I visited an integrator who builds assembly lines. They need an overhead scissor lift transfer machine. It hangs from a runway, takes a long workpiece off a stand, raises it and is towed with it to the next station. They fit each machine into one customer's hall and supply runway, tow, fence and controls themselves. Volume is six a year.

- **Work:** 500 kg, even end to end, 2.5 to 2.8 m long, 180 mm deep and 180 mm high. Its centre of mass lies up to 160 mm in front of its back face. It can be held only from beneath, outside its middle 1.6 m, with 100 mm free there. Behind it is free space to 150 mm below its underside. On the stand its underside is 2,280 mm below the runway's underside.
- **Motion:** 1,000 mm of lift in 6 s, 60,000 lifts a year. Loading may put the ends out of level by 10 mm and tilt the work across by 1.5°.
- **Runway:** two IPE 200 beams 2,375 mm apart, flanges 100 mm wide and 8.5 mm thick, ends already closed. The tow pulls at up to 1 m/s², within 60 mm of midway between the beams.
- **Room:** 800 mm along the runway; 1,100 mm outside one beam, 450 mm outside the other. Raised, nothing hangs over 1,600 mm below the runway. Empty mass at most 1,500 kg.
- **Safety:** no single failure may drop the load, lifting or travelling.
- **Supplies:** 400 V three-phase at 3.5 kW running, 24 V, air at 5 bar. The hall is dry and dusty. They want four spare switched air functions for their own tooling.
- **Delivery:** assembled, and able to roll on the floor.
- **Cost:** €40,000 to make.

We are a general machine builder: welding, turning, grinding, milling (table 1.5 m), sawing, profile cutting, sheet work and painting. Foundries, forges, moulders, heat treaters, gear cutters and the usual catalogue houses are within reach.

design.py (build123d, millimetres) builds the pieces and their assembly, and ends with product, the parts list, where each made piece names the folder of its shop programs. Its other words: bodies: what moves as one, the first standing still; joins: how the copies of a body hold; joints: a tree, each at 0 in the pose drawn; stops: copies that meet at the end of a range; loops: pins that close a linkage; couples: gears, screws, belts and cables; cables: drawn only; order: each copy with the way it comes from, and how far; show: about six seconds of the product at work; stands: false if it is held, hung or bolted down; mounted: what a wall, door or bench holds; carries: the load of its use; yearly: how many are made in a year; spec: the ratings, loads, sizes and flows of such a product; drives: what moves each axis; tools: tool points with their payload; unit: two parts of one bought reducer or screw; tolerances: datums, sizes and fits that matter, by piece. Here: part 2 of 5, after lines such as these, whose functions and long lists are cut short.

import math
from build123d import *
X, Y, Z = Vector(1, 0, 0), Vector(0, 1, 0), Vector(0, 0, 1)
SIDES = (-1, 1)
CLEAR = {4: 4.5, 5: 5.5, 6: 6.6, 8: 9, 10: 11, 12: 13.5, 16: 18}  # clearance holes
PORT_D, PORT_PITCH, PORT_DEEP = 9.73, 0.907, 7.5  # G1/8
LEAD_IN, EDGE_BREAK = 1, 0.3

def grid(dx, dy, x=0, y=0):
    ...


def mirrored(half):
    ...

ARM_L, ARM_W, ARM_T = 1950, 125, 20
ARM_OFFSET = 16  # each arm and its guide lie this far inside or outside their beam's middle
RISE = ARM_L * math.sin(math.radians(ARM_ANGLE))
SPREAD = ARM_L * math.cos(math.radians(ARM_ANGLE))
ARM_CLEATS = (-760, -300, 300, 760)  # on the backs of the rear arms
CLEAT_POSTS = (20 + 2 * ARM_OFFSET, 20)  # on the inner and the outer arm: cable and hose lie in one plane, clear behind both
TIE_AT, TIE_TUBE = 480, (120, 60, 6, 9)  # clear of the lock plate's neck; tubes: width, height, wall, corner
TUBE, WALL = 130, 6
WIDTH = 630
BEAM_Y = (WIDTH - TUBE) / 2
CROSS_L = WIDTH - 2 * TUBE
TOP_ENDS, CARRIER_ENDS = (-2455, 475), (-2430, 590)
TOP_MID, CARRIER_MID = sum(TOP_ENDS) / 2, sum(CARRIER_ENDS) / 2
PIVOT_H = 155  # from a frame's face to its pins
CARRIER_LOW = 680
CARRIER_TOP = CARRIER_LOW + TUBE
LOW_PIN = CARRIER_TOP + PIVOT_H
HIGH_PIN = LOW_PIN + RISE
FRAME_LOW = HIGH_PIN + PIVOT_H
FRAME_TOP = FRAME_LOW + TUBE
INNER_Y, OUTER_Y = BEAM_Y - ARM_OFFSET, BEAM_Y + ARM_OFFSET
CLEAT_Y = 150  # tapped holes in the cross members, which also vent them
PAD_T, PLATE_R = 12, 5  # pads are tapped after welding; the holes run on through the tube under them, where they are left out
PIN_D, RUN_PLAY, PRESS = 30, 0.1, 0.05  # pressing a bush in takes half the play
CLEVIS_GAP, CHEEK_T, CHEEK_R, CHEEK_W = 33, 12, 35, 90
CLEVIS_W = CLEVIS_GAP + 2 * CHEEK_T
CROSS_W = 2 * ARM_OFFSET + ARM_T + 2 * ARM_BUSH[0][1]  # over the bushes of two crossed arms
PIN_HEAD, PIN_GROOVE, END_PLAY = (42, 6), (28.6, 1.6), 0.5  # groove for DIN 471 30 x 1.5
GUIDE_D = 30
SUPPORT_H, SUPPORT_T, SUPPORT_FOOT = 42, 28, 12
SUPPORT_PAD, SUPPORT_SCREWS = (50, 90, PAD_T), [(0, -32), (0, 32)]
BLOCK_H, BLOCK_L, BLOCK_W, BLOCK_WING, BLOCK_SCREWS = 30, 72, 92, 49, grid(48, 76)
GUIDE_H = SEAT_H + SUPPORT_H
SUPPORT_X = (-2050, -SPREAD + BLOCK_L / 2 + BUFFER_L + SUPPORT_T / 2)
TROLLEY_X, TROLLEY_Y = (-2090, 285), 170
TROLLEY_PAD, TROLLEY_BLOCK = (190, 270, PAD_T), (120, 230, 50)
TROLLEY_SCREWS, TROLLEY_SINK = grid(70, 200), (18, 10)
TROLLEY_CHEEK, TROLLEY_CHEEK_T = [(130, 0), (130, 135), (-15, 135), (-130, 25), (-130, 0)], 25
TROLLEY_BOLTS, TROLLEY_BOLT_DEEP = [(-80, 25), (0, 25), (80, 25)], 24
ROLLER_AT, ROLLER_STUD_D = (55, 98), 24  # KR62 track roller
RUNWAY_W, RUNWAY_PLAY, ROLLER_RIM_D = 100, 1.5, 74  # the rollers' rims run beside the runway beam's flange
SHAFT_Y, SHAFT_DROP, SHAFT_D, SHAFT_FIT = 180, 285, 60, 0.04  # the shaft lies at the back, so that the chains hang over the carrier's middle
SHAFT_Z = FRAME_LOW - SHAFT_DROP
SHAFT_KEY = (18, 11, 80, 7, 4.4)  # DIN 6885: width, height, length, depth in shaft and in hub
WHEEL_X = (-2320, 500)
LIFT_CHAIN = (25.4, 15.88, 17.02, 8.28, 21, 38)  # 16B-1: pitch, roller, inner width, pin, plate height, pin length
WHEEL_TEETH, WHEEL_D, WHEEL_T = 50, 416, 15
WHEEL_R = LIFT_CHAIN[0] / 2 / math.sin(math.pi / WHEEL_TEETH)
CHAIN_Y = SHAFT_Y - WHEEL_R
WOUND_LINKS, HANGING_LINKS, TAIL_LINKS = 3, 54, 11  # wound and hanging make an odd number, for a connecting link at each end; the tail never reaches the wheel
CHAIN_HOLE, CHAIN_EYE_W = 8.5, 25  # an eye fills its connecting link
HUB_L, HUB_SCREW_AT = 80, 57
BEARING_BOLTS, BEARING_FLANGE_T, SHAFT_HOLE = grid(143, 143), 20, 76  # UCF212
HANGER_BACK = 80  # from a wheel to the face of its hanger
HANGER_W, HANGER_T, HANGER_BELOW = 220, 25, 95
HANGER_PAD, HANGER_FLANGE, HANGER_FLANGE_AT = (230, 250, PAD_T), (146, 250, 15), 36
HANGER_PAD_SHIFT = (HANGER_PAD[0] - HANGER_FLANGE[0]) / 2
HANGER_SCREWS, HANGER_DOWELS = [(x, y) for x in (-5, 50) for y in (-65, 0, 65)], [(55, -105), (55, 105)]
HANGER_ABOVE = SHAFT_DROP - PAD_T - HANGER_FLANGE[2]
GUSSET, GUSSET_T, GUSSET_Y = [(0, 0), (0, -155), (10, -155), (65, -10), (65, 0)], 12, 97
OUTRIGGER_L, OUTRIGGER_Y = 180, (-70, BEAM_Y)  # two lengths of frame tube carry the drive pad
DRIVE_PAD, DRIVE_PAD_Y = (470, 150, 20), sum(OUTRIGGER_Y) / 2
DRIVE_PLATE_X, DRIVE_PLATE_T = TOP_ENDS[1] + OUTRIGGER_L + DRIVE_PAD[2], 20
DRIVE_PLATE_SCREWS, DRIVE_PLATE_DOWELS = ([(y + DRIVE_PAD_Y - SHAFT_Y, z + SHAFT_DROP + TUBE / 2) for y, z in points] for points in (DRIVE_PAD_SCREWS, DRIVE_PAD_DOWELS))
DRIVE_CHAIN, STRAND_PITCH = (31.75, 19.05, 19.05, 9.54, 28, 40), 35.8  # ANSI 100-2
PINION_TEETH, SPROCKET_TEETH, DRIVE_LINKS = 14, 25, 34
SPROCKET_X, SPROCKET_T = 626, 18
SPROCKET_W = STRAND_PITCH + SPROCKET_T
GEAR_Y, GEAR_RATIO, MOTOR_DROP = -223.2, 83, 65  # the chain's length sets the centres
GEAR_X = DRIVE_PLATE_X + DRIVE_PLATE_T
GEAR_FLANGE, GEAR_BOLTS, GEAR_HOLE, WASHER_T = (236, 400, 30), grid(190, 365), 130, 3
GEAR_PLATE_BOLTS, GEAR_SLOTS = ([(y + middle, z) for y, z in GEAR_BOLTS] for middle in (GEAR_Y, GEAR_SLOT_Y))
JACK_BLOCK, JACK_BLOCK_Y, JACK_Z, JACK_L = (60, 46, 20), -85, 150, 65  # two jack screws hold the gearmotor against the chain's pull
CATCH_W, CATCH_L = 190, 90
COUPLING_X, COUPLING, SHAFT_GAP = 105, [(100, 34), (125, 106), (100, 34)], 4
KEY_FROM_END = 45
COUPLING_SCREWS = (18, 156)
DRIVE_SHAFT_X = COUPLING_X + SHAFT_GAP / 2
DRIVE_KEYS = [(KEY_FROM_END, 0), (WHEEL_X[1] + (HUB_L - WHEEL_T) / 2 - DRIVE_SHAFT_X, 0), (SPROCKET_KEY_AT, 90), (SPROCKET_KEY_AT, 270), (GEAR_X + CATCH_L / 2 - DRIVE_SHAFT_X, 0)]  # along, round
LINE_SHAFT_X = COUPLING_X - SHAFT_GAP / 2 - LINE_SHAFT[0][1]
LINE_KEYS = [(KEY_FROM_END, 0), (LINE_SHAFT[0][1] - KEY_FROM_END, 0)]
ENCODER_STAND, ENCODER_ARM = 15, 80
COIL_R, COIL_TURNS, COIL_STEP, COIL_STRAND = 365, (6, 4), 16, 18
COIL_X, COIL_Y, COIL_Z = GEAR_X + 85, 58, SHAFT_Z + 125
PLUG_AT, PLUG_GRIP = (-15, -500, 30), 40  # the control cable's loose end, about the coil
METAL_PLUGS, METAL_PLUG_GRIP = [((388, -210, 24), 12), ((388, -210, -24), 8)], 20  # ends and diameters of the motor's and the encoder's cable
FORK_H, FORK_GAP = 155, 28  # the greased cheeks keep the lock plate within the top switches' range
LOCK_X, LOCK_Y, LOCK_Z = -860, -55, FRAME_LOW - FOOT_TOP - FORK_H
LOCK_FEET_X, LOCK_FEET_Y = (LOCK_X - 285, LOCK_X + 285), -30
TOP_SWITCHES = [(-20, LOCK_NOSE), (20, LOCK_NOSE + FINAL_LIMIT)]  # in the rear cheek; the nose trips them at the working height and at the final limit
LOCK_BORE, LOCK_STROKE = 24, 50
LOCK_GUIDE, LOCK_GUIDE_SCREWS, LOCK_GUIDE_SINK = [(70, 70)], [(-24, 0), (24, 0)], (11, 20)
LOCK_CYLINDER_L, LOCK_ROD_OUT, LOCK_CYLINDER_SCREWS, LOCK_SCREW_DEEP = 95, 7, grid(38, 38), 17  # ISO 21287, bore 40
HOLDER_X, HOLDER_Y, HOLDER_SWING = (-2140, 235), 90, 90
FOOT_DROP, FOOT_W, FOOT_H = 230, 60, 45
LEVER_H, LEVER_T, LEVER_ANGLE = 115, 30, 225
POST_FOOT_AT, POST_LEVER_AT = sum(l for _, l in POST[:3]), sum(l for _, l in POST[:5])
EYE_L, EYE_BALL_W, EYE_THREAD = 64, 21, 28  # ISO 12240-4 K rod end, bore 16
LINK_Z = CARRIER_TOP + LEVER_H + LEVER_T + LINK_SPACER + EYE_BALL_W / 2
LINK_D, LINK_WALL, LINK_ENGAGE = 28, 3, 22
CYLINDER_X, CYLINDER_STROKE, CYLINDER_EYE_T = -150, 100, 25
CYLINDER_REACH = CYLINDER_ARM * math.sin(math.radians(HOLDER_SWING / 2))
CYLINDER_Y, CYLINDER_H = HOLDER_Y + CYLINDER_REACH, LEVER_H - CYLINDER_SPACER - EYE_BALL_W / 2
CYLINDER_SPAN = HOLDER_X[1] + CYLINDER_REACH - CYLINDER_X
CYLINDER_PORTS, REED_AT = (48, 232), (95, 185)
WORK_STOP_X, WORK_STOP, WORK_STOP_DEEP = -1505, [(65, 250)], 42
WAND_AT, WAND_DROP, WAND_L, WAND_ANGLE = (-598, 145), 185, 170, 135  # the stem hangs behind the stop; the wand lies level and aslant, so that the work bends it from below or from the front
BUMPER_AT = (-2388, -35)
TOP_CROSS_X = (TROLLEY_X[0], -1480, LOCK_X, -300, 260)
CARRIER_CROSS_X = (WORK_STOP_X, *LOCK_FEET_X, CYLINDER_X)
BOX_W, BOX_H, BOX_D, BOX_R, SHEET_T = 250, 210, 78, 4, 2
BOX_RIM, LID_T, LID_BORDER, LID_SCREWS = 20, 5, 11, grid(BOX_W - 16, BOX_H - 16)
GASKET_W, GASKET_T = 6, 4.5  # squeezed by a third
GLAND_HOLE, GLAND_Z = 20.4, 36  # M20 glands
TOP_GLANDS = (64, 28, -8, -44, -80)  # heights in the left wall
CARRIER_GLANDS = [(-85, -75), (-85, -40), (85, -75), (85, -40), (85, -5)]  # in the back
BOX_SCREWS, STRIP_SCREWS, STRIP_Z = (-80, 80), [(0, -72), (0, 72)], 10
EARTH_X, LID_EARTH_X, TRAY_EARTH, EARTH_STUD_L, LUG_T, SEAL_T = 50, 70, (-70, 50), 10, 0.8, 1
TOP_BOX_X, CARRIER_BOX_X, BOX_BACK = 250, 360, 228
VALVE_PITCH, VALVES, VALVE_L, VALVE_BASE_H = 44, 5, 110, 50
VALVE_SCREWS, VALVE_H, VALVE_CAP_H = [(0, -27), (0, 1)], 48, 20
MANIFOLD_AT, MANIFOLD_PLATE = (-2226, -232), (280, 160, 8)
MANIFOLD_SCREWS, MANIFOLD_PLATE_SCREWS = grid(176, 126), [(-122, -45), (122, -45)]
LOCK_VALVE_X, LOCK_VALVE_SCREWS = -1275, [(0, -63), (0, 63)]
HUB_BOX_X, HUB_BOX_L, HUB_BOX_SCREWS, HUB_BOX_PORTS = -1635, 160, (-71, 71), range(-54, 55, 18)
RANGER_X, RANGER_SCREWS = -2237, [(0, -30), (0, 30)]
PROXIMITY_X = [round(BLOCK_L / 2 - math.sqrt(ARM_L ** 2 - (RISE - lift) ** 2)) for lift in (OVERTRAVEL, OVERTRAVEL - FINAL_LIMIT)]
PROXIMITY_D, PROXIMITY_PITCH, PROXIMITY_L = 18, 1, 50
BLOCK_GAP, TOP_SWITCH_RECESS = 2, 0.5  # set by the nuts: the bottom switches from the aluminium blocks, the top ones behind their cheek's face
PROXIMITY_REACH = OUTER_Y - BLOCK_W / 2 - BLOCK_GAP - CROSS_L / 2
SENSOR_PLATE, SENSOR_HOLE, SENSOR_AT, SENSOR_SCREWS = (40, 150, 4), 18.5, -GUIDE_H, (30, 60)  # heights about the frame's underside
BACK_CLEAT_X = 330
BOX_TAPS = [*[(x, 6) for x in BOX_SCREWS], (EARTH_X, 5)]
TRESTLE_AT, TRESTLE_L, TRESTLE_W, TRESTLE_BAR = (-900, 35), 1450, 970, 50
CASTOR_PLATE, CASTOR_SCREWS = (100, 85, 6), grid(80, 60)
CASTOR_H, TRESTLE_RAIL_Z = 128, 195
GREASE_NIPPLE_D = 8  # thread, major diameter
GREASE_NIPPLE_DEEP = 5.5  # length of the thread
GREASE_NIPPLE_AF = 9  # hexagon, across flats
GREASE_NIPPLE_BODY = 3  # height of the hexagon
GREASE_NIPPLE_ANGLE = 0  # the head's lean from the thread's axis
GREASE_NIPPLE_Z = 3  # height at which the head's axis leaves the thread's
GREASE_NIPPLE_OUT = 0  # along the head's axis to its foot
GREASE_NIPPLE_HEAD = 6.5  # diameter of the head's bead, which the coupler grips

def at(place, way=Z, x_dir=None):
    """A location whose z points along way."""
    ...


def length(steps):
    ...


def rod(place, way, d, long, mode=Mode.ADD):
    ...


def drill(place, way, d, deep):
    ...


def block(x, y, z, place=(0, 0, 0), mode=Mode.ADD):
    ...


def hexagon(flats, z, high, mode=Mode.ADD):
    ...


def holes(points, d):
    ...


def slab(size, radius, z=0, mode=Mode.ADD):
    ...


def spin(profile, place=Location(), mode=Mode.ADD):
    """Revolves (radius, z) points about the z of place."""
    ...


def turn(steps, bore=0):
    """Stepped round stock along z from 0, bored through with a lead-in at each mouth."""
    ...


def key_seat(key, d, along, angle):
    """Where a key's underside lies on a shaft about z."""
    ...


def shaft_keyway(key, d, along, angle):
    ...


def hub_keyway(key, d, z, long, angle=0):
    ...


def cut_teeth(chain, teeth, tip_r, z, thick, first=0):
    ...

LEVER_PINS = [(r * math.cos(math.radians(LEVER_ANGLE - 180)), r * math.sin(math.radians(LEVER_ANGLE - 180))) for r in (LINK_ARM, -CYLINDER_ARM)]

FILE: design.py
def make_grease_nipple_nipple():
    lean = math.radians(GREASE_NIPPLE_ANGLE)
    along = (math.sin(lean), 0, math.cos(lean))
    with BuildPart() as nipple:
        Cylinder(GREASE_NIPPLE_D / 2, GREASE_NIPPLE_DEEP, align=(Align.CENTER, Align.CENTER, Align.MAX))
        chamfer(nipple.edges().group_by(Axis.Z)[0], 0.6)
        with BuildSketch():
            RegularPolygon(GREASE_NIPPLE_AF / 2, 6, major_radius=False, rotation=30)  # a flat faces +x
        extrude(amount=GREASE_NIPPLE_BODY)
        with BuildSketch(Plane(origin=(0, 0, GREASE_NIPPLE_Z), x_dir=(along[2], 0, -along[0]), z_dir=(0, -1, 0))):  # half the head
            f = GREASE_NIPPLE_OUT
            Polygon((0, 0), (3, 0), (3, f), (2.45, f + 1.4), (2.45, f + 2.8), (GREASE_NIPPLE_HEAD / 2, f + 3.8), (GREASE_NIPPLE_HEAD / 2, f + 4.9), (1.6, f + 7.5), (0, f + 7.5), align=None)
        revolve(axis=Axis((0, 0, GREASE_NIPPLE_Z), along))
        with Locations(Plane(origin=(0, 0, GREASE_NIPPLE_Z), x_dir=(along[2], 0, -along[0]), z_dir=along).offset(GREASE_NIPPLE_OUT + 7.5)):
            Cylinder(1, 1, mode=Mode.SUBTRACT)
            with Locations((0, 0, -0.9)):
                Sphere(0.9)  # the ball that closes it
        with Locations((0, 0, -GREASE_NIPPLE_DEEP)):
            Cylinder(1.25, GREASE_NIPPLE_DEEP + GREASE_NIPPLE_Z, align=(Align.CENTER, Align.CENTER, Align.MIN), mode=Mode.SUBTRACT)
    return nipple.part


# Guides, bearings and rollers

def make_shaft_support():
    with BuildPart() as piece:
        block(SUPPORT_T, 84, SUPPORT_FOOT)
        block(SUPPORT_T, 44, 70)
        drill((-SUPPORT_T, 0, SUPPORT_H), X, GUIDE_D, 2 * SUPPORT_T)
        block(SUPPORT_T, 2, 30, (0, 0, SUPPORT_H), Mode.SUBTRACT)
        rod((0, -22, 63), Y, 6, 44)  # clamp screw
        rod((0, -22, 63), -Y, 10, 3)
        holes(SUPPORT_SCREWS, CLEAR[8])
    return piece.part


def make_slide_block():
    with BuildPart() as piece:
        with BuildSketch(Plane.YZ):
            Polygon(*mirrored([(BLOCK_W / 2, 0), (BLOCK_W / 2, BLOCK_WING), (20, BLOCK_WING), (16, 59.5)]), align=None)
        extrude(amount=BLOCK_L / 2, both=True)
        drill((-BLOCK_L, 0, BLOCK_H), X, GUIDE_D + RUN_PLAY, 2 * BLOCK_L)
        for s in SIDES:
            drill((s * BLOCK_L / 2, 0, BLOCK_H), X * -s, 38, 3)
        holes(BLOCK_SCREWS, 7)
    return piece.part


BEARING_MIDDLE, BEARING_SEAT, BEARING_RIM = 29, 110, 76
GRUB_WAYS, GRUB_Z, GRUB_L = [X.rotate(Axis.Z, angle) for angle in (-90, 150)], 58.2, 10


def make_bearing_housing():
    with BuildPart() as piece:
        with BuildSketch():
            RectangleRounded(175, 175, 16)
        extrude(amount=BEARING_FLANGE_T)
        fillet(piece.edges().group_by(Axis.Z)[-1], 1.5)
        spin([(0, BEARING_FLANGE_T), (68, BEARING_FLANGE_T), (63.5, 48), (0, 48)])
        rod((0, -60, 36), -Y, 6, 15)  # grease nipple
        with Locations((0, 0, BEARING_MIDDLE)):
            Sphere(BEARING_SEAT / 2 + 0.02, mode=Mode.SUBTRACT)
        drill((0, 0, 0), Z, 146, 7)
        holes(BEARING_BOLTS, 19)
    return piece.part


def make_bearing_outer_ring():
    with BuildPart() as piece:
        with Locations((0, 0, BEARING_MIDDLE)):
            Sphere(BEARING_SEAT / 2)
            Cylinder(BEARING_SEAT, 27, mode=Mode.INTERSECT)
        holes([(0, 0)], BEARING_RIM + 0.1)
    return piece.part


def make_bearing_inner_ring():
    with BuildPart() as piece:
        rod((0, 0, 3.6), Z, BEARING_RIM, 65.1)
        holes([(0, 0)], SHAFT_D)
        chamfer(piece.edges().filter_by(GeomType.CIRCLE), 0.6)
        for way in GRUB_WAYS:
            rod(Z * GRUB_Z, way, 10, BEARING_RIM, Mode.SUBTRACT)
    return piece.part


def make_roller_stud():
    with BuildPart() as piece:
        spin([(0, -50), (12, -50), (12, 0), (20, 0), (20, 3), (15, 3), (15, 28), (20, 28), (20, 30.6), (0, 30.6)])
        hexagon(14, 22, 9, Mode.SUBTRACT)
    return piece.part


def make_roller_tyre():
    rim, face = ROLLER_RIM_D / 2, (TROLLEY_BLOCK[0] - RUNWAY_W) / 2 - RUNWAY_PLAY
    with BuildPart() as piece:
        spin([(20.2, 0.8), (rim, 0.8), (rim, face - 1), (31, face), (31, 28.8), (30, 29.8), (20.2, 29.8), (20.2, 27.9), (15.03, 27.9), (15.03, 3.1), (20.2, 3.1)])
    return piece.part


def make_castor_fork():
    with BuildPart() as piece:
        slab(CASTOR_PLATE, 8, -CASTOR_PLATE[2])
        holes(CASTOR_SCREWS, CLEAR[8])
        rod((0, 0, 0), -Z, 72, 20)
        with BuildSketch(Plane.XZ):
            Polygon((-28, -14), (26, -92), (50, -84), (24, -14), align=None)
        extrude(amount=26, both=True)
        block(120, 42, 80, (20, 0, -104), Mode.SUBTRACT)
        rod((36, -30, -78), Y, 15, 60)
        block(45, 30, 6, (-42, 0, -25))  # brake pedal
    return piece.part


def make_castor_wheel():
    with BuildPart() as piece:
        spin([(7.55, -20.8), (20, -20.8), (22, -13), (36, -13), (38, -19), (47, -19), (50, -16), (50, 16), (47, 19), (38, 19), (36, 13), (22, 13), (20, 20.8), (7.55, 20.8)], at((36, 0, -78), Y))
    return piece.part


# Gearmotor: flange on z = 0, output on the z axis, motor below it

MOTOR = Pos(0, -MOTOR_DROP, 0)
MOTOR_GLAND = (125, -MOTOR_DROP, 215)


def make_gear_case():
    with BuildPart() as piece:
        slab(GEAR_FLANGE, 22)
        with BuildSketch():
            SlotCenterToCenter(2 * MOTOR_DROP, 212, rotation=90)
        extrude(amount=170)
        fillet(piece.edges().group_by(Axis.Z)[-1], 8)
        spin([(0, 0), (52, 0), (52, 10), (30.03, 10), (30.03, 119.8), (57, 119.8), (57, 155.2), (0, 155.2)], mode=Mode.SUBTRACT)
        drill((0, -MOTOR_DROP, 170), -Z, 26, 52)
        holes(GEAR_BOLTS, 16)
        rod((0, 168, 90), Y, 16, 16)  # breather
    return piece.part


OUTPUT_END = SPROCKET_X + (HUB_L - SPROCKET_W) / 2 - KEY_FROM_END - GEAR_X
OUTPUT_KEYS = [(OUTPUT_END + KEY_FROM_END, angle) for angle in (0, 180)]


def make_gear_output():
    """Without the stages between pinion and output wheel"""
    with BuildPart() as piece:
        rod((0, 0, OUTPUT_END), Z, SHAFT_D - SHAFT_FIT, 120 - OUTPUT_END)
        chamfer(piece.edges().group_by(Axis.Z)[0], LEAD_IN)
        rod((0, 0, 120), Z, 110, 35)
        for key in OUTPUT_KEYS:
            shaft_keyway(SHAFT_KEY, SHAFT_D, *key)
    return piece.part


def make_motor_stator():
    with BuildPart() as piece:
        with BuildSketch(Plane.XY.offset(170)):
            with Locations(MOTOR):
                Circle(80)
                with PolarLocations(85, 28):
                    Rectangle(16, 4)
        extrude(amount=240)
        rod((0, -MOTOR_DROP, 170), Z, 190, 14)
        block(75, 100, 110, (112, -MOTOR_DROP, 240))  # terminal box
        rod(MOTOR_GLAND, Z, 24, 25)
        spin([(0, 170), (12.53, 170), (12.53, 214.8), (52.9, 214.8), (52.9, 365.2), (12.53, 365.2), (12.53, 410), (0, 410)], MOTOR, Mode.SUBTRACT)
    return piece.part


def make_motor_rotor():
    with BuildPart() as piece:
        spin([(0, 120), (9, 120), (9, 160), (12.5, 160), (12.5, 215), (52.5, 215), (52.5, 365), (12.5, 365), (12.5, 472), (70, 472), (70, 476), (20, 476), (20, 500), (0, 500)])
        for place in PolarLocations(44, 8).locations:  # fan
            block(50, 3, 24, place * Pos(0, 0, 476))
    return piece.part


def make_motor_brake():
    with BuildPart() as piece:
        spin([(13, 410), (74, 410), (74, 416), (62, 416), (62, 426), (74, 426), (74, 465), (13, 465)])
    return piece.part


def make_fan_cowl():
    with BuildPart() as piece:
        rod((0, 0, 385), Z, 190, 150)
        fillet(piece.edges().group_by(Axis.Z)[-1], 40)
        offset(amount=-2, openings=piece.faces().sort_by(Axis.Z)[0])
        for y in range(-36, 37, 12):
            block(2 * math.sqrt(50 ** 2 - y ** 2), 7, 10, (0, y, 530), Mode.SUBTRACT)
    return piece.part


# Coupling and safety catch

def make_coupling():
    """One hub rocks in the sleeve on crowned teeth, so the line shaft needn't lie true to the drive shaft; hubs and sleeve as one"""
    with BuildPart() as piece:
        turn(COUPLING, SHAFT_D)
        hub_keyway(SHAFT_KEY, SHAFT_D, 0, length(COUPLING))
        for z in COUPLING_SCREWS:
            drill((0, 0, z), X, 12, COUPLING[0][0])
    return piece.part


CATCH_SWITCH = (0, CATCH_W / 2 + 30, 50)


def make_catch_housing():
    """Carries the drive shaft's end; rollers that jam between housing and hub when the shaft runs away are left out"""
    with BuildPart() as piece:
        slab((CATCH_W, CATCH_W, CATCH_L), 20)
        rod(CATCH_SWITCH, -Y, 24, 30)
        drill((0, 0, 0), Z, 85.06, CATCH_L)
        drill((0, 0, 24.8), Z, 141, 50.4)
        holes(BEARING_BOLTS, CLEAR[16])
        drill((ENCODER_ARM, 0, CATCH_L), -Z, 6, 12)
    return piece.part


def make_catch_hub():
    with BuildPart() as piece:
        rod((0, 0, 2), Z, 85, CATCH_L - 2)
        rod((0, 0, 25), Z, 140, 50)
        holes([(0, 0)], SHAFT_D)
        hub_keyway(SHAFT_KEY, SHAFT_D, 0, CATCH_L)
    return piece.part


# Chains

def sprocket(teeth, hub_d, keyway):
    """Two rows of teeth, the first about z = 0, the hub toward +z, a gap on +x; a keyway with a set screw at that angle, and one opposite."""
    tip_r = DRIVE_CHAIN[0] * (0.5 + 1 / math.tan(math.pi / teeth)) / 2
    half = SPROCKET_T / 2
    with BuildPart() as piece:
        rod((0, 0, -half), Z, hub_d, HUB_L)
        for z in (0, STRAND_PITCH):
            spin([(0, -half), (tip_r - 14, -half), (tip_r, 3 - half), (tip_r, half - 3), (tip_r - 14, half), (0, half)], Pos(0, 0, z))
        cut_teeth(DRIVE_CHAIN, teeth, tip_r, -half, SPROCKET_W)
        holes([(0, 0)], SHAFT_D)
        for angle in (keyway, keyway + 180):
            hub_keyway(SHAFT_KEY, SHAFT_D, -half, HUB_L, angle)
        drill((0, 0, HUB_SCREW_AT), X.rotate(Axis.Z, keyway), 12, hub_d)
    return piece.part


def roller_chain(chain, pins, bare=(), strands=(0,)):
    """Links from pin to pin about the z of each strand, an outer link first; a bare pin passes through an eye and has no roller."""
    _, roller, inner, pin, high, wide = chain
    plate = (wide - inner - 4) / 4
    with BuildPart() as piece:
        for k, (a, b) in enumerate(zip(pins, pins[1:])):
            near = inner / 2 + (0 if k % 2 else plate)
            with BuildSketch(*[Plane(origin=(a + b) / 2 + Z * (row + z), x_dir=b - a, z_dir=Z) for row in strands for z in (near, -near - plate)]):
                Rectangle((b - a).length, 0.7 * high)
                with GridLocations((b - a).length, 0, 2, 1):
                    Circle(high / 2 - (0 if k % 2 else 0.5))
        extrude(amount=plate)
        ends = pins[:-1] if (pins[0] - pins[-1]).length < 1 else pins
        with Locations(*ends):
            Cylinder(pin / 2, wide + strands[-1] - strands[0])
        with Locations(*[p + Z * row for k, p in enumerate(ends) if k not in bare for row in strands]):
            Cylinder(roller / 2, inner)
    return piece.part


def make_drive_chain():
    """Round the large sprocket at the origin and the small one on +x, with a pin at each far end."""
    pitch, span = DRIVE_CHAIN[0], -GEAR_Y
    large, small = (pitch / 2 / math.sin(math.pi / n) for n in (SPROCKET_TEETH, PINION_TEETH))
    lean = math.degrees(math.asin((large - small) / span))
    leaves, arrives = SPROCKET_TEETH * (90 + lean) / 360, DRIVE_LINKS / 2 - PINION_TEETH * (90 - lean) / 360
    on_large = lambda k: (X * large).rotate(Axis.Z, 180 - k * 360 / SPROCKET_TEETH)
    on_small = lambda k: X * span + (X * small).rotate(Axis.Z, (DRIVE_LINKS / 2 - k) * 360 / PINION_TEETH)
    between = lambda k: on_large(leaves) + (on_small(arrives) - on_large(leaves)) * ((k - leaves) / (arrives - leaves))
    half = [(on_large if k < leaves else between if k < arrives else on_small)(k) for k in range(DRIVE_LINKS // 2 + 1)]
    return roller_chain(DRIVE_CHAIN, half + [Vector(p.X, -p.Y) for p in reversed(half[:-1])], strands=[s * STRAND_PITCH / 2 for s in SIDES])


def make_chain_head():
    return roller_chain(LIFT_CHAIN, [(X * WHEEL_R).rotate(Axis.Z, k * 360 / WHEEL_TEETH) for k in range(WOUND_LINKS + 1)], bare=[0])


def make_chain_tail():
    return roller_chain(LIFT_CHAIN, [X * k * LIFT_CHAIN[0] for k in range(TAIL_LINKS + 1)], bare=[0])


# Air

def make_rod_end():
    """The ball's bore is z, the shank points to +x."""
    with BuildPart() as piece:
        Cylinder(21, 15)
        rod((16, 0, 0), X, 21, EYE_L - 16)
        rod((EYE_L - 8, 0, 0), X, 26, 8)
        drill((EYE_L, 0, 0), -X, 16, EYE_THREAD)
        Sphere(14.33, mode=Mode.SUBTRACT)
    return piece.part


def make_rod_end_ball():
    with BuildPart() as piece:
        Sphere(14.3)
        Box(30, 30, EYE_BALL_W, mode=Mode.INTERSECT)
        holes([(0, 0)], 16)
    return piece.part


def make_holder_cylinder():
    """Rear eye about z at the origin, barrel along +x, ports to -y."""
    with BuildPart() as piece:
        spin([(0, 30), (28.5, 30), (28.5, 66), (26.2, 66), (26.2, 214), (28.5, 214), (28.5, 250), (20, 250), (20, 258), (0, 258)], at((0, 0, 0), X))
        with BuildSketch():
            with Locations((16, 0)):
                SlotCenterToCenter(32, 32)
        extrude(amount=CYLINDER_EYE_T / 2 - 0.2, both=True)
        holes([(0, 0)], 16)
        drill((75, 0, 0), X, 50, CYLINDER_STROKE + 30)
        drill((200, 0, 0), X, 20.1, 60)
        for x in CYLINDER_PORTS:
            rod((x, -20, 0), -Y, 18, 10)
            drill((x, -30, 0), Y, PORT_D, PORT_DEEP)
    return piece.part


ROD_THREAD = 32
ROD_SHOULDER = CYLINDER_SPAN - EYE_L + LINK_ENGAGE - ROD_THREAD


def make_holder_piston():
    back, tip = 75 + CYLINDER_STROKE / 2 + CYLINDER_REACH, ROD_SHOULDER
    with BuildPart() as piece:
        rod((back, 0, 0), X, 49.9, 30)
        rod((back, 0, 0), X, 20, tip - back)
        rod((tip, 0, 0), X, 16, ROD_THREAD)
    return piece.part


def make_reed_switch():
    """On a band round the barrel, whose axis is z."""
    with BuildPart() as piece:
        rod((0, 0, -5), Z, 55, 10)
        block(10, 10, 26, (31.3, 0, -13))
        holes([(0, 0)], 52.4)
    return piece.part


LOCK_PORTS = (8.2, LOCK_CYLINDER_L - 8.2)


def make_lock_cylinder():
    with BuildPart() as piece:
        for z, side, high in ((0, 54.5, 16), (16, 53.9, LOCK_CYLINDER_L - 32), (LOCK_CYLINDER_L - 16, 54.5, 16)):
            with BuildSketch(Plane.XY.offset(z)):
                RectangleRounded(side, side, 5.5)
            extrude(amount=high)
        block(6, 6, 56, (-28, 0, 20))  # two-point position switch in its groove
        holes(LOCK_CYLINDER_SCREWS, CLEAR[5])
        drill((0, 0, 16), Z, 40, LOCK_STROKE + 13)
        drill((0, 0, 70), Z, 12.2, 30)
        for z in LOCK_PORTS:
            drill((0, -27.25, z), Y, PORT_D, PORT_DEEP)
    return piece.part


def make_lock_piston():
    with BuildPart() as piece:
        rod((0, 0, 16.1), Z, 39.9, 12.8)
        rod((0, 0, 20), Z, 12, LOCK_CYLINDER_L + LOCK_ROD_OUT - 20)
        rod((0, 0, LOCK_CYLINDER_L + LOCK_ROD_OUT), Z, 10, 19)
    return piece.part


FITTING_L = 22


def air_fitting(throttle=False):
    with BuildPart() as piece:
        rod((0, 0, 0), -Z, PORT_D, 6)
        hexagon(14, 0, 8)
        rod((0, 0, 8), Z, 13.5, FITTING_L - 8)
        if throttle:
            spin([(0, 0), (5, 0), (5, 13), (2, 13), (2, 17), (4.5, 17), (4.5, 22), (0, 22)], at((0, 0, 14), X))
        holes([(0, 0)], 5.5)
        drill((0, 0, FITTING_L), -Z, 8.1, 16)
    return piece.part


MANIFOLD_PORTS = [((-VALVES * VALVE_PITCH / 2, -30, 25), -X), ((77, VALVE_L / 2, 30), Y), ((99, VALVE_L / 2, 30), Y)]  # supply, two outlets
MANIFOLD_PLUG = (20, VALVE_L / 2 + 30, 30)
VALVE_X = [(k - (VALVES - 1) / 2) * VALVE_PITCH for k in range(VALVES)]
VALVE_TAPS = [(x, y, VALVE_BASE_H) for x in VALVE_X for _, y in VALVE_SCREWS]
LOCK_VALVE_PORTS = [((VALVE_PITCH / 2, y, 25), X) for y in (-35, 0, 35)]
REGULATOR_PORTS = [((s * 22, -30, 40), X * s) for s in (1, -1)]


def cut_ports(ports):
    for place, way in ports:
        drill(place, -way, PORT_D, PORT_DEEP)


def make_manifold():
    with BuildPart() as piece:
        block(VALVES * VALVE_PITCH, VALVE_L + 32, 6.5)
        block(VALVES * VALVE_PITCH, VALVE_L, VALVE_BASE_H)
        holes(MANIFOLD_SCREWS, CLEAR[6])
        cut_ports(MANIFOLD_PORTS)
        for place in VALVE_TAPS:
            drill(place, -Z, 4, 10)
        rod(MANIFOLD_PLUG, -Y, 24, 30)
        rod((-VALVES * VALVE_PITCH / 2, 0, 25), -X, 16, 25)  # silencer
        for k in range(2 * VALVES):  # plugged side outlets
            rod(((k + 0.5 - VALVES) * VALVE_PITCH / 2, -VALVE_L / 2, 30), -Y, 12, 2)
    return piece.part


def make_lock_valve():
    with BuildPart() as piece:
        block(VALVE_PITCH, VALVE_L + 32, 6)
        block(VALVE_PITCH, VALVE_L, 38)
        holes(LOCK_VALVE_SCREWS, CLEAR[6])
        cut_ports(LOCK_VALVE_PORTS)
    return piece.part


def make_lock_valve_coil():
    with BuildPart() as piece:
        block(36, 70, 34, (0, 5, 38))
        fillet(piece.edges().group_by(Axis.Z)[-1], 10)
    return piece.part


def make_valve():
    with BuildPart() as piece:
        block(VALVE_PITCH - 4, VALVE_L, VALVE_H)
        fillet(piece.edges().filter_by(Axis.Y).group_by(Axis.Z)[-1], 6)
        block(28, 36, 30, (0, 30, VALVE_H))
        add(make_valve_coil(), mode=Mode.SUBTRACT)
        holes(VALVE_SCREWS, CLEAR[4])
    return piece.part


def make_valve_coil():
    with BuildPart() as piece:
        rod((0, -VALVE_L / 2 - 2, 26), Y, 22, 20)
        rod((0, -VALVE_L / 2 + 14, 26), Y, 26, 4)  # its flange is shut in by the valve's body
    return piece.part


def make_valve_cap():
    with BuildPart() as piece:
        block(28, 50, VALVE_CAP_H, (0, -13, VALVE_H))
        chamfer(piece.edges().group_by(Axis.Z)[-1], 4)
        holes([(x, y, VALVE_H) for x, y in VALVE_SCREWS], CLEAR[4])
    return piece.part


def make_regulator():
    with BuildPart() as piece:
        block(44, 66, 6.5, (0, -19, 0))
        block(44, 42, 60, (0, -31, 0))
        rod((0, -30, 60), Z, 32, 36)
        rod((0, -52, 38), -Y, 42, 20)  # gauge
        holes([(0, 0)], CLEAR[6])
        cut_ports(REGULATOR_PORTS)
    return piece.part


# Electrics

GLAND_L, STRIP_W, CLEAT_WAYS, CLEAT_H = 26, 44, (-26, -12, 12, 26), 19


def box_outline(inset, high):
    return BOX_W - 2 * inset, BOX_H - 2 * inset, high


def terminal_box(seat, wall_glands=(), back_glands=()):
    """A seam-welded tray with a rim for the gasket; the wall on the seat side of y is screwed to the frame."""
    with BuildPart() as piece:
        slab(box_outline(0, BOX_D), BOX_R)
        slab(box_outline(SHEET_T, BOX_D - 2 * SHEET_T), BOX_R - SHEET_T, SHEET_T, Mode.SUBTRACT)
        slab(box_outline(BOX_RIM, SHEET_T), 7, BOX_D - SHEET_T, Mode.SUBTRACT)
        for x, y in LID_SCREWS:
            rod((x, y, BOX_D), -Z, 14, 12)
            drill((x, y, BOX_D), -Z, 5, 9)
        for x, y in STRIP_SCREWS:
            rod((x, y, 0), Z, 10, STRIP_Z)
            drill((x, y, STRIP_Z), -Z, 4, 7.5)
        rod(TRAY_EARTH, Z, 5, SHEET_T + EARTH_STUD_L)
        for place in back_glands:
            drill(place, Z, GLAND_HOLE, SHEET_T)
        for y in wall_glands:
            drill((BOX_W / 2, y, GLAND_Z), -X, GLAND_HOLE, SHEET_T)
        for x, d in BOX_TAPS:
            drill((x, seat * BOX_H / 2, GLAND_Z), Y * -seat, CLEAR[d], SHEET_T)
    return piece.part


def make_box_lid():
    with BuildPart() as piece:
        slab(box_outline(0, LID_T), BOX_R)
        slab(box_outline(LID_BORDER, LID_T - SHEET_T), 16, mode=Mode.SUBTRACT)
        rod((LID_EARTH_X, 0, LID_T), -Z, 5, SHEET_T + EARTH_STUD_L)
        holes(LID_SCREWS, CLEAR[5])
    return piece.part


def make_lid_gasket():
    with BuildPart() as piece:
        slab(box_outline(LID_BORDER + 1.5, GASKET_T), 14.5)
        slab(box_outline(LID_BORDER + 1.5 + GASKET_W, GASKET_T), 14.5 - GASKET_W, mode=Mode.SUBTRACT)
    return piece.part


def make_gland():
    with BuildPart() as piece:
        spin([(0, -9), (10, -9), (10, 18), (11.5, 18), (8, GLAND_L), (0, GLAND_L)])
        hexagon(24, 0, 6)
        hexagon(24, 8, 10)
        holes([(0, 0)], 12.4)
    return piece.part


def make_terminal_strip():
    with BuildPart() as piece:
        block(35, 158, 6)  # EN 60715 rail
        for k in range(20):
            block(STRIP_W, 5.8, 42, (0, 6 * k - 57, 6))
        with Locations((0, 0, 48)):
            with GridLocations(24, 6, 2, 20):
                Hole(2, 8)
        holes(STRIP_SCREWS, CLEAR[4])
    return piece.part


LUG_END = (17, 0, 2.3)


def make_earth_lug():
    with BuildPart() as piece:
        rod((0, 0, 0), Z, 9, LUG_T)
        block(10, 4, LUG_T, (5, 0, 0))
        rod(LUG_END, -X, 4.4, 10)
        holes([(0, 0)], 5.3)
    return piece.part


def make_cleat():
    with BuildPart() as piece:
        block(16, 70, CLEAT_H)
        for y in CLEAT_WAYS:
            drill((-8, y, CLEAT_H / 2), X, 12.6, 16)
        holes([(0, 0)], CLEAR[6])
    return piece.part


def make_encoder():
    with BuildPart() as piece:
        rod((0, 0, 0), Z, 58, 46)
        with BuildSketch():
            with Locations((ENCODER_ARM / 2, 0)):
                SlotCenterToCenter(ENCODER_ARM, 20)  # torque arm
        extrude(amount=2)
        rod((0, 0, 32), X, 15, 50)  # M12 plug
        drill((0, 0, 0), Z, 22.1, 24.1)
        holes([(ENCODER_ARM, 0)], CLEAR[6])
    return piece.part


def make_encoder_hub():
    with BuildPart() as piece:
        spin([(6, -9), (15, -9), (15, -0.5), (11, -0.5), (11, 24), (6, 24)])
        block(10, 1, 8.5, (10.5, 0, -9), Mode.SUBTRACT)
        rod((10.5, -12, -5), Y, 4, 20)  # clamp screw
    return piece.part


def make_proximity_switch():
    with BuildPart() as piece:
        rod((0, 0, 0), Z, PROXIMITY_D, PROXIMITY_L)
        rod((0, 0, PROXIMITY_L), Z, 14, 25)  # M12 plug
    return piece.part


def make_distance_sensor():
    with BuildPart() as piece:
        block(44, 32, 56)
        fillet(piece.edges().filter_by(Axis.Z), 4)
        block(32, 76, 4)
        for x in (-10, 10):
            drill((x, 0, 56), -Z, 14, 1)
        rod((22, 0, 36), X, 14, 22)  # M12 plug
        holes(RANGER_SCREWS, CLEAR[6])
    return piece.part


def make_sensor_hub():
    with BuildPart() as piece:
        block(HUB_BOX_L, 32, CLEAT_H)
        fillet(piece.edges().filter_by(Axis.Z), 4)
        for x in HUB_BOX_PORTS:
            rod((x, 16, 10), Y, 14, 26)  # M12 plugs
        rod((HUB_BOX_L / 2, 0, 10), X, 16, 15)
        holes([(x, 0) for x in HUB_BOX_SCREWS], CLEAR[6])
    return piece.part


def make_wand_switch():
    with BuildPart() as piece:
        rod((0, 0, 0), -Z, 12, 11)
        block(40, 40, 80)
        spin([(0, 80), (16, 80), (16, 200), (12, 210), (12, 270), (6, 280), (6, 310), (0, 310)])
        rod((0, 0, WAND_DROP), X.rotate(Axis.Z, WAND_ANGLE), 5, WAND_L)
        rod((20, 0, 25), X, 16, 18)
    return piece.part


COIL_SECTION = [(n - 1) * COIL_STEP + COIL_STRAND for n in reversed(COIL_TURNS)]


def make_cable_coil():
    """The turns of three cables and two hoses as one ring, hung up until the machine is on its runway"""
    with BuildPart() as piece:
        with BuildSketch(Plane.XZ):
            with Locations((COIL_R, 0)):
                Rectangle(COIL_SECTION[0] - COIL_STRAND, COIL_SECTION[1] - COIL_STRAND)
                with GridLocations(COIL_STEP, COIL_STEP, COIL_TURNS[1], COIL_TURNS[0]):
                    Circle(COIL_STRAND / 2)
        revolve(axis=Axis.Z)
        end = Vector(PLUG_AT)
        with BuildLine():
            Line(end - Y * PLUG_GRIP, end)
            TangentArc(end, (end.X + 45, -COIL_R, end.Z), tangent=Y)
        with BuildSketch(Plane(end - Y * PLUG_GRIP, z_dir=Y)):
            Circle(7)
        sweep()
        for (x, y, z), d in METAL_PLUGS:
            rod((x, 0, z), -Y, d, METAL_PLUG_GRIP - y)
    return piece.part


def make_supply_plug():
    with BuildPart() as piece:
        spin([(0, PLUG_GRIP), (7, PLUG_GRIP), (7, 0), (20, 0), (20, 30), (17, 40), (17, 62), (22, 62), (22, 84), (17, 84), (17, 70), (0, 70)])
    return piece.part


def metal_plug(cable_d):
    with BuildPart() as piece:
        spin([(0, 0), (11, 0), (11, 18), (13, 20), (13, 52), (14, 52), (14, 75), (11.5, 75), (11.5, 65), (0, 65)])
        drill((0, 0, 0), Z, cable_d, METAL_PLUG_GRIP)
    return piece.part


def make_bumper():
    with BuildPart() as piece:
        spin([(0, -10), (6, -10), (6, 0), (16, 0), (14, 14), (10, 18), (0, 18)])
    return piece.part


def make_coil_tie():
    with BuildPart() as piece:
        with BuildSketch():
            RectangleRounded(COIL_SECTION[0] + 4, COIL_SECTION[1] + 4, COIL_STRAND / 2 + 2)
            RectangleRounded(COIL_SECTION[0] + 0.2, COIL_SECTION[1], COIL_STRAND / 2, mode=Mode.SUBTRACT)
        extrude(amount=6.5, both=True)
    return piece.part


# Where the copies lie. Pairs are listed front then rear, left then right, upper then lower.

def on(places, *moves):
    return [place * move for place in places for move in moves]


def spots(points, z):
    return [Pos(x, y, z) for x, y in points]


def seat(x, side, up, arm_side=1):
    """On a beam's face, z away from it, y toward the outside (1) or the inside (-1)."""
    return at((x, side * BEAM_Y, CARRIER_TOP if up > 0 else FRAME_LOW), Z * up, X * (side * arm_side * up))


def fittings(place, ports):
    return [place * at(*port) for port in ports]


UPRIGHT, FLIP, ACROSS, OPPOSITE = Rot(90, 0, 0), Rot(180, 0, 0), Rot(0, 0, 90), Rot(0, 0, 180)
CROSSING = Vector(-SPREAD / 2, 0, LOW_PIN + RISE / 2)
DOWN_INNER, DOWN_OUTER = Vector(-SPREAD, 0, -RISE) / ARM_L, Vector(SPREAD, 0, -RISE) / ARM_L
INNER_ARMS = [at(CROSSING + Y * s * (INNER_Y - ARM_T / 2), Y * s, DOWN_INNER) for s in SIDES]
OUTER_ARMS = [at(CROSSING + Y * s * (OUTER_Y - ARM_T / 2), Y * s, DOWN_OUTER) for s in SIDES]
TIE_FLANGES = on(INNER_ARMS + OUTER_ARMS, Pos(TIE_AT, 0, 0) * FLIP)
FIXED_SEATS = [seat(0, s, up, up) for up in SIDES for s in SIDES]
SLIDER_SEATS = [seat(-SPREAD, s, up, -up) * Pos(0, ARM_OFFSET, 0) for up in SIDES for s in SIDES]
SUPPORT_SEATS = [seat(x, s, up, -up) * Pos(0, ARM_OFFSET, 0) for up in SIDES for s in SIDES for x in SUPPORT_X]
GUIDES = [at((0, s * y, z), X) for y, z in ((OUTER_Y, FRAME_LOW - GUIDE_H), (INNER_Y, CARRIER_TOP + GUIDE_H)) for s in SIDES]
BLOCKS = on(SLIDER_SEATS, Pos(0, 0, GUIDE_H + BLOCK_H) * FLIP)
CHEEKS = [at((0, s * CLEVIS_GAP / 2, PIVOT_H), Y * s, X * -s) for s in SIDES]
PIVOTS = [(0, INNER_Y, HIGH_PIN), (0, OUTER_Y, LOW_PIN), (-SPREAD, OUTER_Y, HIGH_PIN), (-SPREAD, INNER_Y, LOW_PIN)]
PIVOT_PINS = [at((x, s * (y + CLEVIS_W / 2 + PIN_HEAD[1]), z), Y * -s, Z if z == HIGH_PIN else -Z) for x, y, z in PIVOTS for s in SIDES]
CENTRE_PINS = [at(CROSSING + Y * s * (BEAM_Y + CROSS_W / 2 + PIN_HEAD[1]), Y * -s) for s in SIDES]

TROLLEYS = [at((x, s * TROLLEY_Y, FRAME_TOP + PAD_T), Z, X * s) for x in TROLLEY_X for s in SIDES]
TROLLEY_OUT = TROLLEY_BLOCK[0] / 2 + TROLLEY_CHEEK_T
ROLLERS = [at((x + e * TROLLEY_BLOCK[0] / 2, s * (TROLLEY_Y + ROLLER_AT[0]), FRAME_TOP + PAD_T + ROLLER_AT[1]), X * -e) for e in SIDES for x in TROLLEY_X for s in SIDES]

LUG_ANGLE = WOUND_LINKS * 360 / WHEEL_TEETH
KEY_WAY = Y.rotate(Axis.X, -LUG_ANGLE)  # the keys of wheels, coupling and catch lie opposite the wheels' lugs
SPROCKET_KEY_ANGLE = LUG_ANGLE + 90
SPROCKET_SCREW_WAY = X.rotate(Axis.Z, SPROCKET_KEY_ANGLE)


def on_shaft(x, way=1):
    return at((x, SHAFT_Y, SHAFT_Z), X * way, KEY_WAY)


HANGERS = [at((x - s * HANGER_BACK, SHAFT_Y, FRAME_LOW), Z, X * s) for s, x in zip(SIDES, WHEEL_X)]
HANGER_SEATS = on(HANGERS, Pos(HANGER_FLANGE_AT, 0, 0) * FLIP)
DRIVE_FACE = at((DRIVE_PLATE_X, SHAFT_Y, SHAFT_Z), X)
DRIVE_BACK = DRIVE_FACE * Pos(0, 0, DRIVE_PLATE_T)
BEARINGS = on(HANGERS, at((0, 0, -SHAFT_DROP), X))
HUBS = [on_shaft(x - s * WHEEL_T / 2, s) for s, x in zip(SIDES, WHEEL_X)]
WHEELS = on(HUBS, OPPOSITE)
COUPLING_AT = on_shaft(COUPLING_X - length(COUPLING) / 2)
KEY_TOP = SHAFT_D / 2 - SHAFT_KEY[3] + SHAFT_KEY[1]
SPROCKET = at((SPROCKET_X + STRAND_PITCH / 2, SHAFT_Y, SHAFT_Z), -X)
PINION = at((SPROCKET_X - STRAND_PITCH / 2, SHAFT_Y + GEAR_Y, SHAFT_Z), X, -Y)
GEARMOTOR = DRIVE_BACK * Pos(GEAR_Y, 0, 0)
OUTPUT = GEARMOTOR * Rot(0, 0, 180)
JACKS = [DRIVE_BACK * at((0, s * JACK_Z, JACK_BLOCK[1] / 2), X) for s in SIDES]
ENCODER = DRIVE_BACK * Pos(0, 0, CATCH_L + ENCODER_STAND)
ANCHORS = [at((x, CHAIN_Y, CARRIER_TOP), Z, X * s) for s, x in zip(SIDES, WHEEL_X)]
COIL = at((COIL_X, COIL_Y, COIL_Z), X)

FORK = at((LOCK_X, LOCK_Y, FRAME_LOW), -Z, -Y)
LOCK_FEET = [Pos(x, LOCK_FEET_Y, CARRIER_TOP) * ACROSS for x in LOCK_FEET_X]
FEET = FIXED_SEATS + LOCK_FEET + [FORK]
LOCK_FACE = at((LOCK_X, LOCK_Y - FORK_GAP / 2 - CHEEK_T, LOCK_Z), -Y)
LOCK_CYLINDER = LOCK_FACE * Pos(0, 0, length(LOCK_GUIDE) + LOCK_CYLINDER_L) * FLIP

HOLDERS = [at((x, HOLDER_Y, CARRIER_TOP), Z, -X) for x in HOLDER_X]
POSTS = on(HOLDERS, Pos(0, 0, LEVER_H - POST_LEVER_AT))
POST_ENDS = on(HOLDERS, Pos(0, 0, LEVER_H + LEVER_T), Pos(0, 0, -TUBE - FOOT_DROP - FOOT_H) * FLIP)
LINK_EYES = [at((x - LEVER_PINS[0][0], HOLDER_Y - LEVER_PINS[0][1], LINK_Z), Z, X * -s) for s, x in zip(SIDES, HOLDER_X)]
CYLINDER = Pos(CYLINDER_X, CYLINDER_Y, CARRIER_TOP + CYLINDER_H)
CYLINDER_EYE = CYLINDER * at((CYLINDER_SPAN, 0, 0), -Z, -X)
UNDER_PADS = [at((x, y, CARRIER_LOW), -Z) for x, y in ((WORK_STOP_X, HOLDER_Y), WAND_AT, BUMPER_AT)]
WAND = UNDER_PADS[1] * Pos(0, 0, PAD_T)

BOXES = [at((TOP_BOX_X, BOX_BACK, FRAME_LOW - BOX_H / 2), Y, -X), at((CARRIER_BOX_X, -BOX_BACK, CARRIER_TOP + BOX_H / 2), -Y)]
FRAME_EARTHS = [box * at((EARTH_X, s * (BOX_H / 2 - SHEET_T), GLAND_Z), Y * -s, Z) for box, s in zip(BOXES, (1, -1))]
LID_EARTHS = on(BOXES, at((LID_EARTH_X, 0, BOX_D + LID_T - SHEET_T), -Z, Y))
TRAY_EARTHS = on(BOXES, at((*TRAY_EARTH, SHEET_T), Z, -Y))
BOX_FIXINGS = [box * at((x, s * (BOX_H / 2 - SHEET_T), GLAND_Z), Y * -s) for box, s in zip(BOXES, (1, -1)) for x in BOX_SCREWS]
GLANDS = [BOXES[0] * at((BOX_W / 2, y, GLAND_Z), X, Z) for y in TOP_GLANDS] + [BOXES[1] * spot * FLIP for spot in spots(CARRIER_GLANDS, 0)]
MANIFOLD = Pos(*MANIFOLD_AT, CARRIER_TOP + MANIFOLD_PLATE[2])
STATIONS = [MANIFOLD * Pos(x, 0, VALVE_BASE_H) for x in VALVE_X]
LOCK_VALVE = Pos(LOCK_VALVE_X, -BEAM_Y, FRAME_TOP) * ACROSS
REGULATOR = Pos(LOCK_FEET_X[0], CLEAT_Y, CARRIER_TOP)
AIR_PORTS = [*fittings(LOCK_VALVE, LOCK_VALVE_PORTS), *fittings(LOCK_CYLINDER, [((0, -27.25, z), -Y) for z in LOCK_PORTS]), *fittings(MANIFOLD, MANIFOLD_PORTS),
             *fittings(REGULATOR, REGULATOR_PORTS), *fittings(CYLINDER, [((x, -30, 0), -Y) for x in CYLINDER_PORTS])]
SENSOR_HUB = Pos(HUB_BOX_X, -BEAM_Y, FRAME_TOP)
RANGER = at((RANGER_X, -BEAM_Y, FRAME_LOW), -Z)

SENSOR_PLATES = [at((x, s * CROSS_L / 2, FRAME_LOW), Y * -s, X * s) for s, x in zip(SIDES, PROXIMITY_X)]
BOTTOM_SENSORS = on(SENSOR_PLATES, Pos(0, SENSOR_AT, 0))
TOP_SENSORS = [LOCK_FACE * spot * FLIP for spot in spots(TOP_SWITCHES, -CHEEK_T - FORK_GAP)]
PROXIMITY = on(BOTTOM_SENSORS, Pos(0, 0, -PROXIMITY_REACH)) + on(TOP_SENSORS, Pos(0, 0, TOP_SWITCH_RECESS))
TOP_CLEATS = [Pos(x, -CLEAT_Y, FRAME_TOP) for x in TOP_CROSS_X[2:4]]
INNER_POSTS, OUTER_POSTS = ([arms[1] * Pos(x, 0, ARM_T) for x in ARM_CLEATS if x * s > 0] for s, arms in zip(SIDES, (INNER_ARMS, OUTER_ARMS)))
INNER_CLEATS, OUTER_CLEATS = (on(posts, Pos(0, 0, high)) for posts, high in zip((INNER_POSTS, OUTER_POSTS), CLEAT_POSTS))
BACK_CLEAT = at((BACK_CLEAT_X, WIDTH / 2, FRAME_LOW + TUBE / 2), Y, -X)
FRONT_CLEATS = [Pos(x, -CLEAT_Y, CARRIER_TOP) for x in CARRIER_CROSS_X]
REAR_CLEATS = [Pos(x, CLEAT_Y, CARRIER_TOP) for x in (WORK_STOP_X, LOCK_FEET_X[1])]
FRAME_CLEATS = TOP_CLEATS + FRONT_CLEATS + REAR_CLEATS + [BACK_CLEAT]

LEGS = grid(TRESTLE_L - TRESTLE_BAR, TRESTLE_W - TRESTLE_BAR, *TRESTLE_AT)
RAIL_HEIGHTS = (CARRIER_LOW - TRESTLE_BAR / 2, TRESTLE_RAIL_Z)

PLACES = {
    # Top frame
    "Top front member": [Pos(TOP_MID, -BEAM_Y, FRAME_LOW + TUBE / 2)],
    "Top rear member": [at((TOP_MID, BEAM_Y, FRAME_LOW + TUBE / 2), Z, -X)],
    "Top end member": [at((x - s * TUBE / 2, 0, FRAME_LOW + TUBE / 2), Z, Y * s) for s, x in zip(SIDES, TOP_ENDS)],
    "Top cross member": [Pos(x, 0, FRAME_LOW + TUBE / 2) * ACROSS for x in TOP_CROSS_X],
    "Top foot pad": FIXED_SEATS[:2] + [FORK],
    "Top support pad": SUPPORT_SEATS[:4],
    "Hanger pad": on(HANGER_SEATS, Pos(HANGER_PAD_SHIFT, 0, 0)),
    "Trolley pad": on(TROLLEYS, Pos(0, 0, -PAD_T)),
    "Tow pad": [Pos(LOCK_X, 0, FRAME_TOP) * ACROSS],  # for the line's drive dog, midway between the runways
    "Outrigger": [Pos(TOP_ENDS[1] + OUTRIGGER_L / 2, y, FRAME_LOW + TUBE / 2) for y in OUTRIGGER_Y],
    "Drive pad": [at((TOP_ENDS[1] + OUTRIGGER_L, DRIVE_PAD_Y, FRAME_LOW + TUBE / 2), X)],
    # Trolleys
    "Trolley block": TROLLEYS,
    "Trolley block screw": on(TROLLEYS, *spots(TROLLEY_SCREWS, TROLLEY_BLOCK[2] - TROLLEY_SINK[1])),
    "Trolley cheek": [at((x + e * (TROLLEY_OUT - TROLLEY_CHEEK_T / 2) - s * TROLLEY_CHEEK_T / 2, s * TROLLEY_Y, FRAME_TOP + PAD_T), X * s, Y * s) for e in SIDES for x in TROLLEY_X for s in SIDES],
    "Trolley cheek screw": [at((x + e * TROLLEY_OUT, s * TROLLEY_Y + y, FRAME_TOP + PAD_T + z), X * e) for e in SIDES for x in TROLLEY_X for s in SIDES for y, z in TROLLEY_BOLTS],
    "Track roller stud": ROLLERS,
    "Track roller": ROLLERS,
    "Track roller nut": on(ROLLERS, Pos(0, 0, -TROLLEY_CHEEK_T) * FLIP),
    # Lift drive
    "Hanger flange": on(HANGER_SEATS, Pos(0, 0, PAD_T)),
    "Hanger plate": on(BEARINGS[:2], Pos(0, 0, -HANGER_T)),
    "Hanger gusset": on(HANGERS, *[Pos(0, s * GUSSET_Y + GUSSET_T / 2, HANGER_ABOVE - SHAFT_DROP) * UPRIGHT for s in SIDES]),
    "Hanger screw": on(HANGER_SEATS, *spots(HANGER_SCREWS, PAD_T + HANGER_FLANGE[2])),
    "Bearing housing": BEARINGS,
    "Bearing outer ring": BEARINGS,
    "Bearing inner ring": BEARINGS,
    "Bearing grub screw": on(BEARINGS, *[at(way * ((SHAFT_D - SHAFT_FIT) / 2 + GRUB_L) + Z * GRUB_Z, way, Z) for way in GRUB_WAYS]),
    "Bearing washer": on(BEARINGS, *spots(BEARING_BOLTS, BEARING_FLANGE_T)),
    "Bearing screw": on(BEARINGS, *spots(BEARING_BOLTS, BEARING_FLANGE_T + WASHER_T)),
    "Drive plate": [DRIVE_FACE],
    "Drive plate washer": on([DRIVE_BACK], *spots(DRIVE_PLATE_SCREWS, 0)),
    "Drive plate screw": on([DRIVE_BACK], *spots(DRIVE_PLATE_SCREWS, WASHER_T)),
    "Drive shaft": [on_shaft(DRIVE_SHAFT_X)],
    "Coupling": [COUPLING_AT],
    "Line shaft": [on_shaft(LINE_SHAFT_X)],
    "Lifting wheel": WHEELS,
    "Wheel hub": HUBS,
    "Lug bush": on(WHEELS, Pos(WHEEL_R, 0, (WHEEL_T - CHAIN_EYE_W) / 2)),
    "Shaft key": [shaft * key_seat(SHAFT_KEY, SHAFT_D, *key) for shaft, keys in ((on_shaft(DRIVE_SHAFT_X), DRIVE_KEYS), (on_shaft(LINE_SHAFT_X), LINE_KEYS), (OUTPUT, OUTPUT_KEYS)) for key in keys],
    "Hub set screw": [*on(HUBS, at((KEY_TOP + 20, 0, HUB_SCREW_AT), X)), *[COUPLING_AT * at((KEY_TOP + 20, 0, z), X) for z in COUPLING_SCREWS],
                      *on([SPROCKET * Rot(0, 0, SPROCKET_KEY_ANGLE), PINION], at((KEY_TOP + 20, 0, HUB_SCREW_AT), X))],
    "Shaft sprocket": [SPROCKET],
    "Motor sprocket": [PINION],
    "Drive chain": [at((SPROCKET_X, SHAFT_Y, SHAFT_Z), X, -Y)],
    "Safety catch housing": [DRIVE_BACK],
    "Safety catch hub": [on_shaft(GEAR_X)],
    "Safety catch screw": on([DRIVE_BACK], *spots(BEARING_BOLTS, CATCH_L)),
    "Jack block": on(JACKS, Pos(0, 0, JACK_BLOCK_Y)),
    "Jack screw": on(JACKS, Pos(0, 0, GEAR_Y + GEAR_FLANGE[0] / 2 + JACK_L)),
    "Jack nut": on(JACKS, Pos(0, 0, JACK_BLOCK_Y + JACK_BLOCK[2])),
    "Gear case": [GEARMOTOR],
    "Gear output shaft": [OUTPUT],
    "Motor stator": [GEARMOTOR],
    "Motor rotor": [GEARMOTOR * MOTOR],
    "Motor brake": [GEARMOTOR * MOTOR],
    "Fan cowl": [GEARMOTOR * MOTOR],
    "Gearmotor washer": [DRIVE_FACE * spot * FLIP for spot in spots(GEAR_PLATE_BOLTS, 0)],
    "Gearmotor screw": [DRIVE_FACE * spot * FLIP for spot in spots(GEAR_PLATE_BOLTS, -WASHER_T)],
    "Encoder": [ENCODER],
    "Encoder hub": [ENCODER],
    "Encoder spacer": [DRIVE_BACK * Pos(ENCODER_ARM, 0, CATCH_L)],
    "Encoder screw": [ENCODER * Pos(ENCODER_ARM, 0, 2)],
    "Lifting chain head": [on_shaft(x) * OPPOSITE for x in WHEEL_X],
